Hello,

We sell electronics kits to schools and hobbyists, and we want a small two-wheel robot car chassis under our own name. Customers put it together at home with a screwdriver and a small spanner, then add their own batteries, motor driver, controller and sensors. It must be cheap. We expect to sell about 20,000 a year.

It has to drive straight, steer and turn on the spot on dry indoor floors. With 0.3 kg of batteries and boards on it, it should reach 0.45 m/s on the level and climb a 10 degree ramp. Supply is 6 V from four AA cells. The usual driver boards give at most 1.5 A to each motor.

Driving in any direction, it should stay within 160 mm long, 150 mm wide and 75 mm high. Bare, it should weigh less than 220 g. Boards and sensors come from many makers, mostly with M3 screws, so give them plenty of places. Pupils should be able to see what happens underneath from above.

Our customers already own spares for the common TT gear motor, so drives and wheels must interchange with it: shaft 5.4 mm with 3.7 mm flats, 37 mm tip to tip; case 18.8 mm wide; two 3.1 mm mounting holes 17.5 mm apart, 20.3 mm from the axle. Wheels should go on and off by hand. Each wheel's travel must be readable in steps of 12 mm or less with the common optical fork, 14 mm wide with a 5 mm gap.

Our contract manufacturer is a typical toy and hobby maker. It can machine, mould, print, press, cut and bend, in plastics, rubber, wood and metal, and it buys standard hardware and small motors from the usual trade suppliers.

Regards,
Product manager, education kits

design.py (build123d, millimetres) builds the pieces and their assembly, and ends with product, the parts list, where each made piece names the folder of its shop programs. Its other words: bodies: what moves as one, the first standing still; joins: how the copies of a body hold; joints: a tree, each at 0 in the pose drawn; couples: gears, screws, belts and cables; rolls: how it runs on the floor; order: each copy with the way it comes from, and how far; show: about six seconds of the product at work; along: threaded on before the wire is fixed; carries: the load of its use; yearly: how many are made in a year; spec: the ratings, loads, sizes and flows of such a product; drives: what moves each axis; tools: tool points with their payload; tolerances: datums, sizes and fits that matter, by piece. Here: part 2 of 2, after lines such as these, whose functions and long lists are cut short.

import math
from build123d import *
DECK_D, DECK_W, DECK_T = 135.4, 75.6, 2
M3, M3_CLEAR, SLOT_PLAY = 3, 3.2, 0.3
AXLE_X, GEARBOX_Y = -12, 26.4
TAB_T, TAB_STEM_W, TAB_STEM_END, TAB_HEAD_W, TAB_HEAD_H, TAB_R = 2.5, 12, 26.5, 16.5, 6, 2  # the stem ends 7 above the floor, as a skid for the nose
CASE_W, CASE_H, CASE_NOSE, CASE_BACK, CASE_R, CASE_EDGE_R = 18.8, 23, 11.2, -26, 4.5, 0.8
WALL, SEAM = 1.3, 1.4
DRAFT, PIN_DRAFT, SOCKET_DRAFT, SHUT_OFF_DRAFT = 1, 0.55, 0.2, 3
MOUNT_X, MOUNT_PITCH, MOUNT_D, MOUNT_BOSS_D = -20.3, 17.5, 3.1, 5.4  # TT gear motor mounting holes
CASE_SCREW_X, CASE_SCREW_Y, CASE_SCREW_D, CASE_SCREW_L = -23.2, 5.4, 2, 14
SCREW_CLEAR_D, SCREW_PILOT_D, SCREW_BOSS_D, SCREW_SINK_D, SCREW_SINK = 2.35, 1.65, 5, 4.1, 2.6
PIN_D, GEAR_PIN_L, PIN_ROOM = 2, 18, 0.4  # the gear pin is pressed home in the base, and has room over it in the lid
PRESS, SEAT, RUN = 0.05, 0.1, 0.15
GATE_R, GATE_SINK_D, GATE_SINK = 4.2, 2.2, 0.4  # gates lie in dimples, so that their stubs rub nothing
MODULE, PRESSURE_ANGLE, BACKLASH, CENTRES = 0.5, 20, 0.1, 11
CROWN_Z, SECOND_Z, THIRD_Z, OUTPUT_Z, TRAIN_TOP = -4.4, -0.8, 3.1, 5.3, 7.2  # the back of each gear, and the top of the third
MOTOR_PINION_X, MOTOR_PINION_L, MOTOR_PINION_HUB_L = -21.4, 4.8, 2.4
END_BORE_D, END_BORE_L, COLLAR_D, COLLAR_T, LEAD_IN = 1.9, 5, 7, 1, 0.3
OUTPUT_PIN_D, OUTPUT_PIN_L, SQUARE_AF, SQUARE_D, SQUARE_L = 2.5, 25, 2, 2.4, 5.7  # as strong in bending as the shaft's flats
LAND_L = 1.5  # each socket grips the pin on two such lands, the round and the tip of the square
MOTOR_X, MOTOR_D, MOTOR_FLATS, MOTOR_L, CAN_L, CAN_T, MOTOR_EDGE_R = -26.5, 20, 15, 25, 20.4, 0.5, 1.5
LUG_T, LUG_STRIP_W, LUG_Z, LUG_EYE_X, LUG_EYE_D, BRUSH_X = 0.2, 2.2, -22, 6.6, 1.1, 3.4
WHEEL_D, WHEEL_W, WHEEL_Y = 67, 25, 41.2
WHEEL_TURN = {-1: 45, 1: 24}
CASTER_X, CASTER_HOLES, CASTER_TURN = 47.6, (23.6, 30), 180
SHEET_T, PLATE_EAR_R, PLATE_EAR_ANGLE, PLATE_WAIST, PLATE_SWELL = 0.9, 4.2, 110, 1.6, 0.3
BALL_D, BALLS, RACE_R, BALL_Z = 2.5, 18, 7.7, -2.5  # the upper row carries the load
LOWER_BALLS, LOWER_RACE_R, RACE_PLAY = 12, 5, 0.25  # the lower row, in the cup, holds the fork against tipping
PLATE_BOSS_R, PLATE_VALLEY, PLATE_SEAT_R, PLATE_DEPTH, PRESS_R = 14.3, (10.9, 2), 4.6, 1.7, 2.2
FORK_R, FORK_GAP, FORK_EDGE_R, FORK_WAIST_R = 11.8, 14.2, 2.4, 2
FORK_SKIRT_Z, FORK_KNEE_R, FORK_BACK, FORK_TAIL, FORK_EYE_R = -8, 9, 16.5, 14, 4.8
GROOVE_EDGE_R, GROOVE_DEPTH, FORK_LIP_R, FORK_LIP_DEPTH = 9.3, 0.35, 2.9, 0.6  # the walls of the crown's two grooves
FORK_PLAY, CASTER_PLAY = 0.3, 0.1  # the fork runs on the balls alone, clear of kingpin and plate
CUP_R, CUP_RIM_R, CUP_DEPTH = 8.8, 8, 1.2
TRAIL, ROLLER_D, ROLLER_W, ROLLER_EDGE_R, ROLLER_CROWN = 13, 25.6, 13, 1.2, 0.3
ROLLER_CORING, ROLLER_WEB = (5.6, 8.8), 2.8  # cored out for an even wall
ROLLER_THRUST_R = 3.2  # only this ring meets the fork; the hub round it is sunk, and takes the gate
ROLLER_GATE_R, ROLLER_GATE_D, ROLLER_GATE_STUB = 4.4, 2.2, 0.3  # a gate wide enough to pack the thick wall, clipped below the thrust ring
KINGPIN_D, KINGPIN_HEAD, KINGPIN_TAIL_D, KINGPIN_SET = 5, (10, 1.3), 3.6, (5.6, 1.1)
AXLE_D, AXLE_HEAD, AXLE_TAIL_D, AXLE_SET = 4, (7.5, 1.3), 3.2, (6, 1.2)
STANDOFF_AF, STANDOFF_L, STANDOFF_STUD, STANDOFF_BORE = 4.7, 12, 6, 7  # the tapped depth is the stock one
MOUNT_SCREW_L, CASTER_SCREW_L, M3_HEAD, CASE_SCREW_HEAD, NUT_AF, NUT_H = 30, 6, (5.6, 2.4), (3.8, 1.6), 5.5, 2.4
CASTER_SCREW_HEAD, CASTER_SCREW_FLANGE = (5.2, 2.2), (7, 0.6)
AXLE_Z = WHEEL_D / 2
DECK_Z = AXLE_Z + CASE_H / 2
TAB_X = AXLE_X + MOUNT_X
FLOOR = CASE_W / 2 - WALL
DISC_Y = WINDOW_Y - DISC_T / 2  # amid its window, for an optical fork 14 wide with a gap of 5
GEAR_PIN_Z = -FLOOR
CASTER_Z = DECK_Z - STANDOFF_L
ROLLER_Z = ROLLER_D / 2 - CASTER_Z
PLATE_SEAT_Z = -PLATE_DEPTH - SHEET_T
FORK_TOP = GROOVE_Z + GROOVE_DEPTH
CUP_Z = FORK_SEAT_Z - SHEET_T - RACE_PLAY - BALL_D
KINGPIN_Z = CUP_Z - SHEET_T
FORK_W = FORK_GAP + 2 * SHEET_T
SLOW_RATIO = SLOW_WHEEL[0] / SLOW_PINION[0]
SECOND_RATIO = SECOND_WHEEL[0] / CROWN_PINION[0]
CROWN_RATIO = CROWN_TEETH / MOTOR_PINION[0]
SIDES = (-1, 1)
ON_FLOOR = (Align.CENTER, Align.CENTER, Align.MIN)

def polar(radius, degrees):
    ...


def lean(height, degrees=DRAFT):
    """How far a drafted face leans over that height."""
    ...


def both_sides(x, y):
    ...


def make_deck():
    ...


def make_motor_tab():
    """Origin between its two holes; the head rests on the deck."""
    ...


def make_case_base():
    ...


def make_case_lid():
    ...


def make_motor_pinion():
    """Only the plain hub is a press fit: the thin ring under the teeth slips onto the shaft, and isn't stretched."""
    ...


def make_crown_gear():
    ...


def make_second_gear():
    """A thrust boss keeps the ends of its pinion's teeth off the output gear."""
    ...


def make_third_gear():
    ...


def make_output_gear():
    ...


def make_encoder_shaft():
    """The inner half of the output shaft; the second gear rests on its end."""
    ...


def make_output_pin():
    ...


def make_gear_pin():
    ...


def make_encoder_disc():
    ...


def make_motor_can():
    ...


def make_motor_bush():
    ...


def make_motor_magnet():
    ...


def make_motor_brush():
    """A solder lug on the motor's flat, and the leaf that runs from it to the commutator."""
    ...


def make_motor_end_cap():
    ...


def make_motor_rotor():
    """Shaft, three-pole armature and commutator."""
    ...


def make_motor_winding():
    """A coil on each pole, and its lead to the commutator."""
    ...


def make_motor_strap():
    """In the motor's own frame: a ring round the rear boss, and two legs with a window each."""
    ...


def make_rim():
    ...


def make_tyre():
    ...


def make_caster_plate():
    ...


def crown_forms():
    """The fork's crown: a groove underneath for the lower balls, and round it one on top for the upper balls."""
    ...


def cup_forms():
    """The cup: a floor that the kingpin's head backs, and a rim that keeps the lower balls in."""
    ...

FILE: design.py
def fork_forms():
    """The drawn horn that the fork is trimmed from: the solids inside its outer and its inner face."""
    forms = []
    for inset, crown in zip((0, SHEET_T), crown_forms()):
        with BuildPart() as horn:
            with BuildSketch(Plane.XY.offset(FORK_TOP - inset)) as plan:
                Circle(FORK_R - inset)
                Rectangle(2 * TRAIL, FORK_W - 2 * inset, align=(Align.MIN, Align.CENTER))
                fillet(plan.vertices().filter_by(lambda v: 0 < v.X < FORK_R - 2 * SHEET_T), FORK_WAIST_R + inset)
            extrude(amount=-CASTER_Z - FORK_TOP + inset)
            fillet(horn.edges().group_by(Axis.Z)[-1].filter_by(lambda edge: edge.center().X < 2 * TRAIL - 1), FORK_EDGE_R - inset)
            Hole(GROOVE_EDGE_R)
            add(crown)
        forms.append(horn.part)
    return forms


def fork_side():
    """The fork's outline from the side: a short skirt in front, legs that sweep back to the axle, and a tail cut back to pass the screw heads."""
    eye, knee, heel = Vector(TRAIL, ROLLER_Z), Vector(-FORK_R / 2, FORK_SKIRT_Z), Vector(FORK_BACK, FORK_TOP - FORK_EDGE_R)

    def touch(point, way):
        reach = point - eye
        return eye + (reach.normalized() * FORK_EYE_R).rotate(Axis.Z, way * math.degrees(math.acos(FORK_EYE_R / reach.length)))

    with BuildSketch(Plane.XZ) as side:
        with BuildLine():
            Polyline(touch(heel, -1), heel, (FORK_TAIL, FORK_TOP), (FORK_TAIL, 0), (-2 * FORK_R, 0), (-2 * FORK_R, FORK_SKIRT_Z), knee, touch(knee, 1))
            ThreePointArc(touch(knee, 1), eye + Vector(polar(FORK_EYE_R, -45)), touch(heel, -1))
        make_face()
        fillet(side.vertices().sort_by_distance(knee)[0], FORK_KNEE_R)
    return side.sketch


def make_caster_fork():
    outer, inner = fork_forms()
    with BuildPart() as fork:
        add(outer)
        add(inner, mode=Mode.SUBTRACT)
        extrude(fork_side(), 2 * FORK_R, both=True, mode=Mode.INTERSECT)
        Hole(KINGPIN_D / 2 + FORK_PLAY)
        with Locations(Pos(TRAIL, 0, ROLLER_Z) * Rot(90, 0, 0)):
            Hole(AXLE_TAIL_D / 2 + CASTER_PLAY)
            Cylinder(AXLE_D / 2 + CASTER_PLAY, FORK_W, align=(Align.CENTER, Align.CENTER, Align.MAX), mode=Mode.SUBTRACT)
    return fork.part


def make_caster_cup():
    upper, lower = cup_forms()
    with BuildPart() as cup:
        Cylinder(CUP_R, ROLLER_D)
        add(upper, mode=Mode.INTERSECT)
        add(lower, mode=Mode.SUBTRACT)
        Hole((KINGPIN_D + CASTER_PLAY) / 2)
    return cup.part


def rivet_head(size, z, way):
    """A pan head on the level z that rises that way."""
    diameter, height = size
    with BuildPart() as head:
        with Locations((0, 0, z + way * height / 2)):
            Cylinder(diameter / 2, height)
        fillet(head.edges().group_by(Axis.Z)[-1 if way > 0 else 0], 0.7 * height)
    return head.part


def make_kingpin():
    """Its shoulder seats on the plate, so that peening the tail leaves the fork free."""
    with BuildPart() as pin:
        add(rivet_head(KINGPIN_HEAD, KINGPIN_Z, -1))
        with Locations((0, 0, KINGPIN_Z)):
            Cylinder(KINGPIN_D / 2, PLATE_SEAT_Z - KINGPIN_Z, align=ON_FLOOR)
        with Locations((0, 0, PLATE_SEAT_Z)):
            Cylinder(KINGPIN_TAIL_D / 2, SHEET_T, align=ON_FLOOR)
        add(rivet_head(KINGPIN_SET, -PLATE_DEPTH, 1))
    return pin.part


def make_roller_axle():
    """Its shoulder holds the fork's legs apart, so that riveting leaves the roller free."""
    with BuildPart() as axle:
        Cylinder(AXLE_TAIL_D / 2, FORK_W)
        with Locations((0, 0, -FORK_W / 2)):
            Cylinder(AXLE_D / 2, FORK_W - SHEET_T, align=ON_FLOOR)
        add(rivet_head(AXLE_HEAD, -FORK_W / 2, -1))
        add(rivet_head(AXLE_SET, FORK_W / 2, 1))
    return axle.part


def make_caster_roller():
    radius, side = ROLLER_D / 2, ROLLER_W / 2
    inner, outer = ROLLER_CORING
    with BuildPart() as roller:
        with BuildSketch(Plane.XZ) as section:
            with BuildLine():
                waist = AXLE_D / 2 + CASTER_PLAY
                mouth = waist + lean(side, PIN_DRAFT)
                Polyline((radius - ROLLER_CROWN, -side), (mouth, -side), (waist, 0), (mouth, side), (radius - ROLLER_CROWN, side))
                ThreePointArc((radius - ROLLER_CROWN, -side), (radius, 0), (radius - ROLLER_CROWN, side))
            make_face()
            fillet(section.vertices().group_by(Axis.X)[-1], ROLLER_EDGE_R)
            for way in SIDES:
                slope = lean(side, 2 * DRAFT)
                hub = [(ROLLER_THRUST_R - GATE_SINK / 2, way * side), (ROLLER_THRUST_R, way * (side - GATE_SINK)), (inner, way * (side - GATE_SINK))]
                Polygon(*[*hub, (inner + slope, way * ROLLER_WEB / 2), (outer - slope, way * ROLLER_WEB / 2), (outer, way * side)][::way], align=None, mode=Mode.SUBTRACT)
            fillet(section.vertices().filter_by(lambda v: 0 < abs(v.Y) < ROLLER_WEB and inner < v.X < outer), ROLLER_EDGE_R)
        revolve(axis=Axis.Z)
        with Locations((ROLLER_GATE_R, 0, GATE_SINK - side - ROLLER_GATE_STUB)):
            Cylinder(ROLLER_GATE_D / 2, ROLLER_GATE_STUB, align=ON_FLOOR)
    return roller.part


# ---------------------------------------------------------------- standard parts


def make_ball():
    with BuildPart() as ball:
        Sphere(BALL_D / 2)
    return ball.part


def pan_screw(diameter, length, head, point=LEAD_IN):
    head_d, head_h = head
    with BuildPart() as screw:
        Cylinder(head_d / 2, head_h, align=ON_FLOOR)
        fillet(screw.edges().group_by(Axis.Z)[-1], head_h / 2)
        with BuildSketch(Plane.XY.offset(head_h)):
            Rectangle(head_d / 2, head_d / 8)
            Rectangle(head_d / 8, head_d / 2)
        extrude(amount=-head_h / 2, mode=Mode.SUBTRACT)
        with Locations((0, 0, -length)):
            Cylinder(diameter / 2, length, align=ON_FLOOR)
        chamfer(screw.edges().group_by(Axis.Z)[0], point)
    return screw.part


def make_mount_screw():
    return pan_screw(M3, MOUNT_SCREW_L, M3_HEAD)


def make_caster_screw():
    with BuildPart() as screw:
        Cylinder(CASTER_SCREW_FLANGE[0] / 2, CASTER_SCREW_FLANGE[1], align=ON_FLOOR)
        fillet(screw.edges().group_by(Axis.Z)[-1], LEAD_IN)
        add(pan_screw(M3, CASTER_SCREW_L, CASTER_SCREW_HEAD))
    return screw.part


def make_case_screw():
    return pan_screw(CASE_SCREW_D, CASE_SCREW_L, CASE_SCREW_HEAD, SCREW_PILOT_D / 2)


def make_nut():
    with BuildPart() as nut:
        Cylinder(NUT_AF / math.sqrt(3), NUT_H, align=ON_FLOOR)
        chamfer(nut.edges().filter_by(GeomType.CIRCLE), NUT_H / 6)
        with BuildSketch():
            RegularPolygon(NUT_AF / 2, 6, major_radius=False)
        extrude(amount=NUT_H, mode=Mode.INTERSECT)
        Hole(M3 / 2)
    return nut.part


def make_standoff():
    with BuildPart() as standoff:
        with BuildSketch():
            RegularPolygon(STANDOFF_AF / 2, 6, major_radius=False)
        extrude(amount=STANDOFF_L)
        Cylinder(M3 / 2, STANDOFF_L + STANDOFF_STUD, align=ON_FLOOR)
        chamfer(standoff.edges().group_by(Axis.Z)[-1], LEAD_IN)
        Cylinder(M3 / 2, STANDOFF_BORE, align=ON_FLOOR, mode=Mode.SUBTRACT)
    return standoff.part


# ---------------------------------------------------------------- places; side -1 is left, 1 is right


def gearbox(side):
    return Pos(AXLE_X, side * GEARBOX_Y, AXLE_Z) * Rot(-90 * side, 0, 0)


def motor(side):
    return gearbox(side) * Plane((MOTOR_X, 0, 0), x_dir=(0, 1, 0), z_dir=(1, 0, 0)).location


def shaft(side, z=0):
    return gearbox(side) * Pos(0, 0, z) * Rot(0, 0, WHEEL_TURN[side])


def gear(side, x, z, ratio):
    return gearbox(side) * Pos(x, 0, z) * Rot(0, 0, ratio * WHEEL_TURN[side])


def rotor(side):
    return motor(side) * Rot(0, 0, SLOW_RATIO**2 * SECOND_RATIO * CROWN_RATIO * WHEEL_TURN[side])


def tab(side, way):
    return Pos(TAB_X, side * (GEARBOX_Y + way * (CASE_W + TAB_T) / 2), AXLE_Z) * Rot(90, 0, 0)


def mount(side, way, z):
    return gearbox(side) * Pos(MOUNT_X, way * MOUNT_PITCH / 2, z)


CASTER = Pos(CASTER_X, 0, CASTER_Z)
FORK = CASTER * Rot(0, 0, CASTER_TURN)
ROLLER = FORK * Pos(TRAIL, 0, ROLLER_Z) * Rot(90, 0, 0)
POSTS = [CASTER * Pos(a * CASTER_HOLES[0] / 2, b * CASTER_HOLES[1] / 2) for a in SIDES for b in SIDES]
FLIP = Rot(180, 0, 0)

if __name__ == "__main__":
    motor_tab, case_base, case_lid, motor_strap = make_motor_tab(), make_case_base(), make_case_lid(), make_motor_strap()
    motor_pinion, crown_gear, second_gear, third_gear = make_motor_pinion(), make_crown_gear(), make_second_gear(), make_third_gear()
    output_gear, encoder_shaft, output_pin, gear_pin = make_output_gear(), make_encoder_shaft(), make_output_pin(), make_gear_pin()
    can, bush, magnet, end_cap = make_motor_can(), make_motor_bush(), make_motor_magnet(), make_motor_end_cap()
    brush, armature, winding = make_motor_brush(), make_motor_rotor(), make_motor_winding()
    disc, rim, tyre, ball = make_encoder_disc(), make_rim(), make_tyre(), make_ball()
    mount_screw, caster_screw, case_screw, nut, standoff = make_mount_screw(), make_caster_screw(), make_case_screw(), make_nut(), make_standoff()
    assembly = Compound(children=[
        Pos(0, 0, DECK_Z) * make_deck(),  # Deck-1
        *[tab(side, way) * motor_tab for side in SIDES for way in SIDES],  # Motor tab
        *[gearbox(side) * case_base for side in SIDES],  # Case base
        *[gearbox(side) * case_lid for side in SIDES],  # Case lid
        *[gearbox(side) * Pos(*place, SCREW_SINK - CASE_W / 2) * FLIP * case_screw for side in SIDES for place in both_sides(CASE_SCREW_X, CASE_SCREW_Y)],  # Case screw
        *[gearbox(side) * Pos(-CENTRES, 0, GEAR_PIN_Z) * gear_pin for side in SIDES],  # Gear pin
        *[motor(side) * can for side in SIDES],  # Motor can
        *[motor(side) * bush for side in SIDES],  # Motor bush
        *[motor(side) * Rot(0, 0, turn) * magnet for side in SIDES for turn in (0, 180)],  # Motor magnet
        *[motor(side) * end_cap for side in SIDES],  # Motor end cap
        *[motor(side) * Pos(0, 0, LUG_Z) * Rot(0, turn, 0) * Pos(0, 0, -LUG_Z) * brush for side in SIDES for turn in (0, 180)],  # Motor brush and lug
        *[rotor(side) * armature for side in SIDES],  # Motor rotor
        *[rotor(side) * winding for side in SIDES],  # Motor winding
        *[motor(side) * motor_strap for side in SIDES],  # Motor strap
        *[rotor(side) * Pos(0, 0, MOTOR_PINION_X - MOTOR_X) * motor_pinion for side in SIDES],  # Motor pinion
        *[gear(side, -CENTRES, CROWN_Z, -SLOW_RATIO**2 * SECOND_RATIO) * crown_gear for side in SIDES],  # Crown gear
        *[gear(side, 0, SECOND_Z, SLOW_RATIO**2) * second_gear for side in SIDES],  # Second gear
        *[gear(side, -CENTRES, THIRD_Z, -SLOW_RATIO) * third_gear for side in SIDES],  # Third gear
        *[shaft(side) * output_gear for side in SIDES],  # Output gear
        *[shaft(side) * output_pin for side in SIDES],  # Output pin
        *[shaft(side) * FLIP * encoder_shaft for side in SIDES],  # Encoder shaft
        *[shaft(side, DISC_Y - GEARBOX_Y) * disc for side in SIDES],  # Encoder disc
        *[shaft(side, WHEEL_Y - GEARBOX_Y) * rim for side in SIDES],  # Rim
        *[shaft(side, WHEEL_Y - GEARBOX_Y) * tyre for side in SIDES],  # Tyre
        *[mount(side, way, CASE_W / 2 + TAB_T) * mount_screw for side in SIDES for way in SIDES],  # Mount screw
        *[mount(side, way, -CASE_W / 2 - TAB_T - NUT_H) * nut for side in SIDES for way in SIDES],  # Nut
        *[post * Pos(0, 0, STANDOFF_L + DECK_T) * nut for post in POSTS],  # Nut
        *[post * standoff for post in POSTS],  # Standoff
        *[post * Pos(0, 0, -SHEET_T) * FLIP * caster_screw for post in POSTS],  # Caster screw
        CASTER * make_caster_plate(),  # Caster plate-1
        CASTER * make_kingpin(),  # Kingpin-1
        CASTER * make_caster_cup(),  # Caster cup-1
        *[CASTER * Pos(*polar(RACE_R, 360 * k / BALLS), BALL_Z) * ball for k in range(BALLS)],  # Ball
        *[CASTER * Pos(*polar(LOWER_RACE_R, 360 * k / LOWER_BALLS), CUP_Z + BALL_D / 2) * ball for k in range(LOWER_BALLS)],  # Ball
        FORK * make_caster_fork(),  # Caster fork-1
        ROLLER * make_roller_axle(),  # Roller axle-1
        ROLLER * make_caster_roller(),  # Caster roller-1
    ])


# ---------------------------------------------------------------- product

MOTOR, STALL_NM = "brushed DC motor 130, 3 to 6 V, 1.2 A stalled", 0.08
YELLOW, WHITE, BLACK, ZINC = "#f2dc1c plastic", "#efece2 plastic", "#1e1e20 plastic", "zinc steel"
DRIVES = {-1: ("left", 1), 1: ("right", 2)}
UP, DOWN, FORWARD = [0, 0, 1], [0, 0, -1], [-1, 0, 0]


def made(name, material, finish, **more):
    return {name: {"folder": name.lower().replace(" ", "_"), "material": material, "finish": finish, **more}}


def motor_part(name, material, finish, grams):
    return {name: {"bought": MOTOR, "material": material, "finish": finish, "grams": grams}}


def copies(name, each, n):
    """The copies of a piece that belong to drive n."""
    return [f"{name}-{k}" for k in range(each * (n - 1) + 1, each * n + 1)]


def drive_bodies(side):
    hand, n = DRIVES[side]
    return {
        f"{hand} wheel": [f"{name}-{n}" for name in ("Output gear", "Output pin", "Encoder shaft", "Encoder disc", "Rim", "Tyre")],
        f"{hand} third gear": [f"Third gear-{n}"],
        f"{hand} second gear": [f"Second gear-{n}"],
        f"{hand} crown gear": [f"Crown gear-{n}"],
        f"{hand} rotor": [f"Motor rotor-{n}", f"Motor winding-{n}", f"Motor pinion-{n}"],
    }


def hinge(name, on, place, axis):
    return {"name": name, "type": "hinge", "on": on, "moves": name, "at": list(place.position), "axis": axis}


def drive_joints(side):
    """A positive turn of either wheel runs the robot forward."""
    hand, across = DRIVES[side][0], [0, -1, 0]
    return [
        hinge(f"{hand} wheel", "frame", gearbox(side), across),
        hinge(f"{hand} third gear", "frame", gear(side, -CENTRES, THIRD_Z, 0), across),
        hinge(f"{hand} second gear", "frame", gear(side, 0, SECOND_Z, 0), across),
        hinge(f"{hand} crown gear", "frame", gear(side, -CENTRES, CROWN_Z, 0), across),
        hinge(f"{hand} rotor", "frame", motor(side), [-side, 0, 0]),
    ]


def drive_couples(side):
    hand, n = DRIVES[side]
    stages = [
        ("third gear", "wheel", SLOW_RATIO, "Third gear", "Output gear"),
        ("second gear", "third gear", SLOW_RATIO, "Second gear", "Third gear"),
        ("crown gear", "second gear", SECOND_RATIO, "Crown gear", "Second gear"),
        ("rotor", "crown gear", CROWN_RATIO, "Motor pinion", "Crown gear"),
    ]
    return [{"follows": f"{hand} {fast}", "drive": f"{hand} {slow}", "ratio": -ratio, "between": [f"{pinion}-{n}", f"{wheel}-{n}"]} for fast, slow, ratio, pinion, wheel in stages]


def drive_joins(n):
    pairs = [
        ("Gear pin", "Case base", "press"), ("Output pin", "Encoder shaft", "press"), ("Output gear", "Output pin", "press"),
        ("Motor pinion", "Motor rotor", "press"), ("Motor strap", "Case base", "snap"), ("Motor strap", "Case lid", "snap"),
        ("Encoder disc", "Encoder shaft", "press"), ("Rim", "Output gear", "press"), ("Tyre", "Rim", "press"),
    ]
    return [[f"{a}-{n}", f"{b}-{n}", how] for a, b, how in pairs]


def put(names, way, travel):
    return {"put": [names] if isinstance(names, str) else names, "from": way, "travel": travel}


def gear_motor_steps(side):
    """The factory builds the gear motor, with each mesh made in view in the open base; the buyer adds the disc and hangs it between two tabs."""
    # gears and bearings are greased before the lid goes on; the grease is no piece
    hand, n = DRIVES[side]
    out, inward = [0, side, 0], [0, -side, 0]
    unit = [f"Motor can-{n}", f"Motor bush-{n}", *copies("Motor magnet", 2, n), f"Motor end cap-{n}", *copies("Motor brush and lug", 2, n), f"Motor rotor-{n}", f"Motor winding-{n}"]
    return [
        {"group": f"{hand} motor", "steps": [{"put": unit}, put(f"Motor pinion-{n}", [1, 0, 0], 10)]},
        {"group": f"{hand} inner shaft", "steps": [{"put": [f"Encoder shaft-{n}"]}, put(f"Output pin-{n}", out, 15)]},
        {"group": f"{hand} gear motor", "steps": [
            {"put": [f"Case base-{n}"]},
            put(f"Gear pin-{n}", out, 20),
            put(f"@{hand} inner shaft", out, 30),
            put(f"Crown gear-{n}", out, 25),
            put(f"@{hand} motor", out, 25),
            *[put(f"{name}-{n}", out, 25) for name in ("Second gear", "Third gear", "Output gear", "Case lid")],
            put(copies("Case screw", 2, n), inward, 20),
            put(f"Motor strap-{n}", FORWARD, 30),
            put(f"Encoder disc-{n}", inward, 12),
        ]},
        put(copies("Motor tab", 2, n), UP, 48),
        put(f"@{hand} gear motor", DOWN, 48),
        put(copies("Mount screw", 2, n), out, 35),
        put(copies("Nut", 2, n), inward, 9),
    ]


def wheel_steps(side):
    """The wheel is pushed on with two fingers round the gearbox, and pulls off the same way."""
    hand, n = DRIVES[side]
    return [
        {"group": f"{hand} wheel", "steps": [{"put": [f"Rim-{n}"]}, put(f"Tyre-{n}", [0, side, 0], 30)]},
        put(f"@{hand} wheel", [0, side, 0], 20),
    ]


ROLLER_WAY = list((FORK * Pos(0, 1, 0)).position - FORK.position)
UPPER_ROW, LOWER_ROW = copies("Ball", BALLS, 1), copies("Ball", BALLS + LOWER_BALLS, 1)[BALLS:]
# the caster is built upside down. Both races are filled with lithium grease, which also keeps the balls in place; the grease is no piece
CASTER_STEPS = [
    {"group": "caster", "steps": [
        {"put": ["Caster plate-1"]},
        *[put(UPPER_ROW[first::2], DOWN, 10) for first in (0, 1)],
        put("Caster fork-1", DOWN, 10),
        *[put(LOWER_ROW[first::2], DOWN, 25) for first in (0, 1)],
        put("Caster cup-1", DOWN, 25),
        put("Kingpin-1", DOWN, 28),
        put("Caster roller-1", DOWN, 25),
        put("Roller axle-1", ROLLER_WAY, 25),
        put(copies("Standoff", 4, 1), UP, 10),
        put(copies("Caster screw", 4, 1), DOWN, 14),
    ]},
    put("@caster", DOWN, 15),
    put(copies("Nut", 4, 2), UP, 8),
]

# Electrics. The kit is sold without cells, driver or switch, so its circuit ends at the leads on the two lugs of each motor; the leads are no piece:
#   rail: the buyer's four AA cells, 6 V; 0.25 A running free, 2.4 A with both motors stalled
#   left and right motor: lug, brush, commutator, coils, second brush, second lug; each on one half of the buyer's dual H-bridge
#   encoders: 20-slot discs, read by the buyer's optical forks in the deck's windows
product = {
    "name": "Two-wheel acrylic robot car chassis",
    "yearly": 20000,
    "pieces": {
        **made("Deck", "acrylic", "clear"),
        **made("Motor tab", "acrylic", "#b9863c plastic"),
        **made("Case base", "ABS", YELLOW),
        **made("Case lid", "ABS", YELLOW),
        **made("Motor strap", "TPU", "clear", flexible=True),
        **made("Motor pinion", "acetal (POM)", WHITE),
        **made("Crown gear", "acetal (POM)", WHITE),
        **made("Second gear", "acetal (POM)", WHITE),
        **made("Third gear", "acetal (POM)", WHITE),
        **made("Output gear", "acetal (POM)", WHITE),
        **made("Encoder shaft", "acetal (POM)", WHITE),
        **made("Output pin", "bolt steel 23MnB4", ZINC),
        **made("Encoder disc", "ABS", BLACK),  # moulded, since acrylic is too brittle for its press fit and its bars too fine for the laser
        **made("Rim", "ABS", YELLOW),
        **made("Tyre", "rubber NR", "black rubber"),
        **made("Caster plate", "steel DC01", ZINC),
        **made("Caster fork", "steel DC01", ZINC),
        **made("Caster cup", "steel DC01", ZINC),
        **made("Kingpin", "cold-heading steel C10C", ZINC, set=True),
        **made("Roller axle", "cold-heading steel C10C", ZINC, set=True),
        **made("Caster roller", "PP", "#ececec plastic"),
        **motor_part("Motor can", "steel DC01", ZINC, 5.5),
        **motor_part("Motor bush", "sintered bronze", "bronze", 0.2),
        **motor_part("Motor magnet", "ferrite", "#3a3a3c plastic", 1.9),
        **motor_part("Motor end cap", "PA6", BLACK, 0.9),
        **motor_part("Motor brush and lug", "phosphor bronze", "brass", 0.05),
        **motor_part("Motor rotor", "electrical steel M400-50A", "steel", 4.6),
        **motor_part("Motor winding", "copper", "copper", 2),
        "Gear pin": {"bought": f"ISO2338 {PIN_D}x{GEAR_PIN_L}"},
        "Ball": {"bought": f"BALL {BALL_D}"},
        "Case screw": {"bought": f"TAPPING {CASE_SCREW_D}x{CASE_SCREW_L}", "finish": ZINC},
        "Mount screw": {"bought": f"ISO7045 M3x{MOUNT_SCREW_L}", "finish": ZINC},
        "Caster screw": {"bought": f"pan washer head screw M3 x {CASTER_SCREW_L}, cross recess", "material": "cold-heading steel C10C", "finish": ZINC, "grams": 0.7, "threads": [
            {"male": True, "d": M3, "pitch": 0.5, "from": [0, 0, 0], "to": [0, 0, -CASTER_SCREW_L]}]},
        "Nut": {"bought": "ISO4032 M3", "finish": ZINC},
        "Standoff": {"bought": f"hexagon standoff M3 x {STANDOFF_L} + {STANDOFF_STUD}, male-female", "material": "brass C360", "finish": "brass", "grams": 1.8, "threads": [
            {"male": False, "d": M3, "pitch": 0.5, "from": [0, 0, 0], "to": [0, 0, STANDOFF_BORE]},
            {"male": True, "d": M3, "pitch": 0.5, "from": [0, 0, STANDOFF_L], "to": [0, 0, STANDOFF_L + STANDOFF_STUD]}]},
    },
    "bodies": {
        "frame": ["Deck-1"],
        **drive_bodies(-1),
        **drive_bodies(1),
        "caster swivel": ["Caster fork-1", "Roller axle-1"],
        "caster roller": ["Caster roller-1"],
    },
    "joins": [*drive_joins(1), *drive_joins(2), ["Kingpin-1", "Caster plate-1", "stake"], ["Roller axle-1", "Caster fork-1", "stake"]],
    "joints": [
        *drive_joints(-1),
        *drive_joints(1),
        hinge("caster swivel", "frame", FORK, UP),
        hinge("caster roller", "caster swivel", ROLLER, ROLLER_WAY),
    ],
    "couples": [*drive_couples(-1), *drive_couples(1)],
    # at 6 V the wheel runs 240 rpm free and 150 rpm at the rated torque, an estimate; the peak is its stall
    "drives": [{"joint": f"{hand} wheel", "by": [f"Motor can-{n}", f"Motor rotor-{n}"], "rated": 0.03, "peak": STALL_NM, "speed": 900} for hand, n in DRIVES.values()],
    "rolls": {"along": FORWARD, "wheels": [["left wheel", "Tyre-1"], ["right wheel", "Tyre-2"], ["caster roller", "Caster roller-1"]]},
    # the payload, an estimate, is the buyer's cells and boards between axle and caster; without it the motors nearly balance the caster
    "tools": [{"on": "Deck-1", "at": [(AXLE_X + CASTER_X) / 2, 0, DECK_Z + DECK_T], "payload_kg": 0.3}],
    "carries": [{"on": ["Deck-1"], "newtons": 3}],
    "order": [{"put": ["Deck-1"]}, *gear_motor_steps(-1), *gear_motor_steps(1), *CASTER_STEPS, *wheel_steps(-1), *wheel_steps(1)],
    "show": [
        {"move": {"roll": -120}, "seconds": 1.5},
        {"move": {"roll": -50, "caster swivel": 180}, "seconds": 1},
        {"move": {"roll": 160}, "seconds": 1.5},
        {"move": {"roll": 90, "caster swivel": 360}, "seconds": 1},
        {"move": {"roll": 0}, "seconds": 1},
    ],
    "tolerances": {
        "Motor pinion": {"features": [{"at": [0, 0, MOTOR_PINION_HUB_L / 2], "size": [-0.035, 0.035]}]},
        "Output pin": {"features": [{"at": [OUTPUT_PIN_D / 2, 0, 0], "size": [-0.025, 0.03]}]},
        **{name: {"features": [{"at": [0, 0, (OUTPUT_PIN_L - LAND_L) / 2 - SQUARE_L], "d": OUTPUT_PIN_D - PRESS, "size": [-0.04, 0.03]}]} for name in ("Output gear", "Encoder shaft")},
        "Case base": {"features": [{"at": [0, 0, -FLOOR - WALL / 2], "position": 0.1}, {"at": [-CENTRES, 0, (CROWN_Z - FLOOR) / 2], "position": 0.1}]},
        "Case lid": {"features": [{"at": [0, 0, FLOOR + WALL / 2], "position": 0.1}, {"at": [-CENTRES, 0, FLOOR], "position": 0.1}]},
    },
    "spec": {"grams": 197, "volts": 6, "loads": [{"joint": f"{hand} wheel", "newton_metres": STALL_NM} for hand, n in DRIVES.values()]},
}
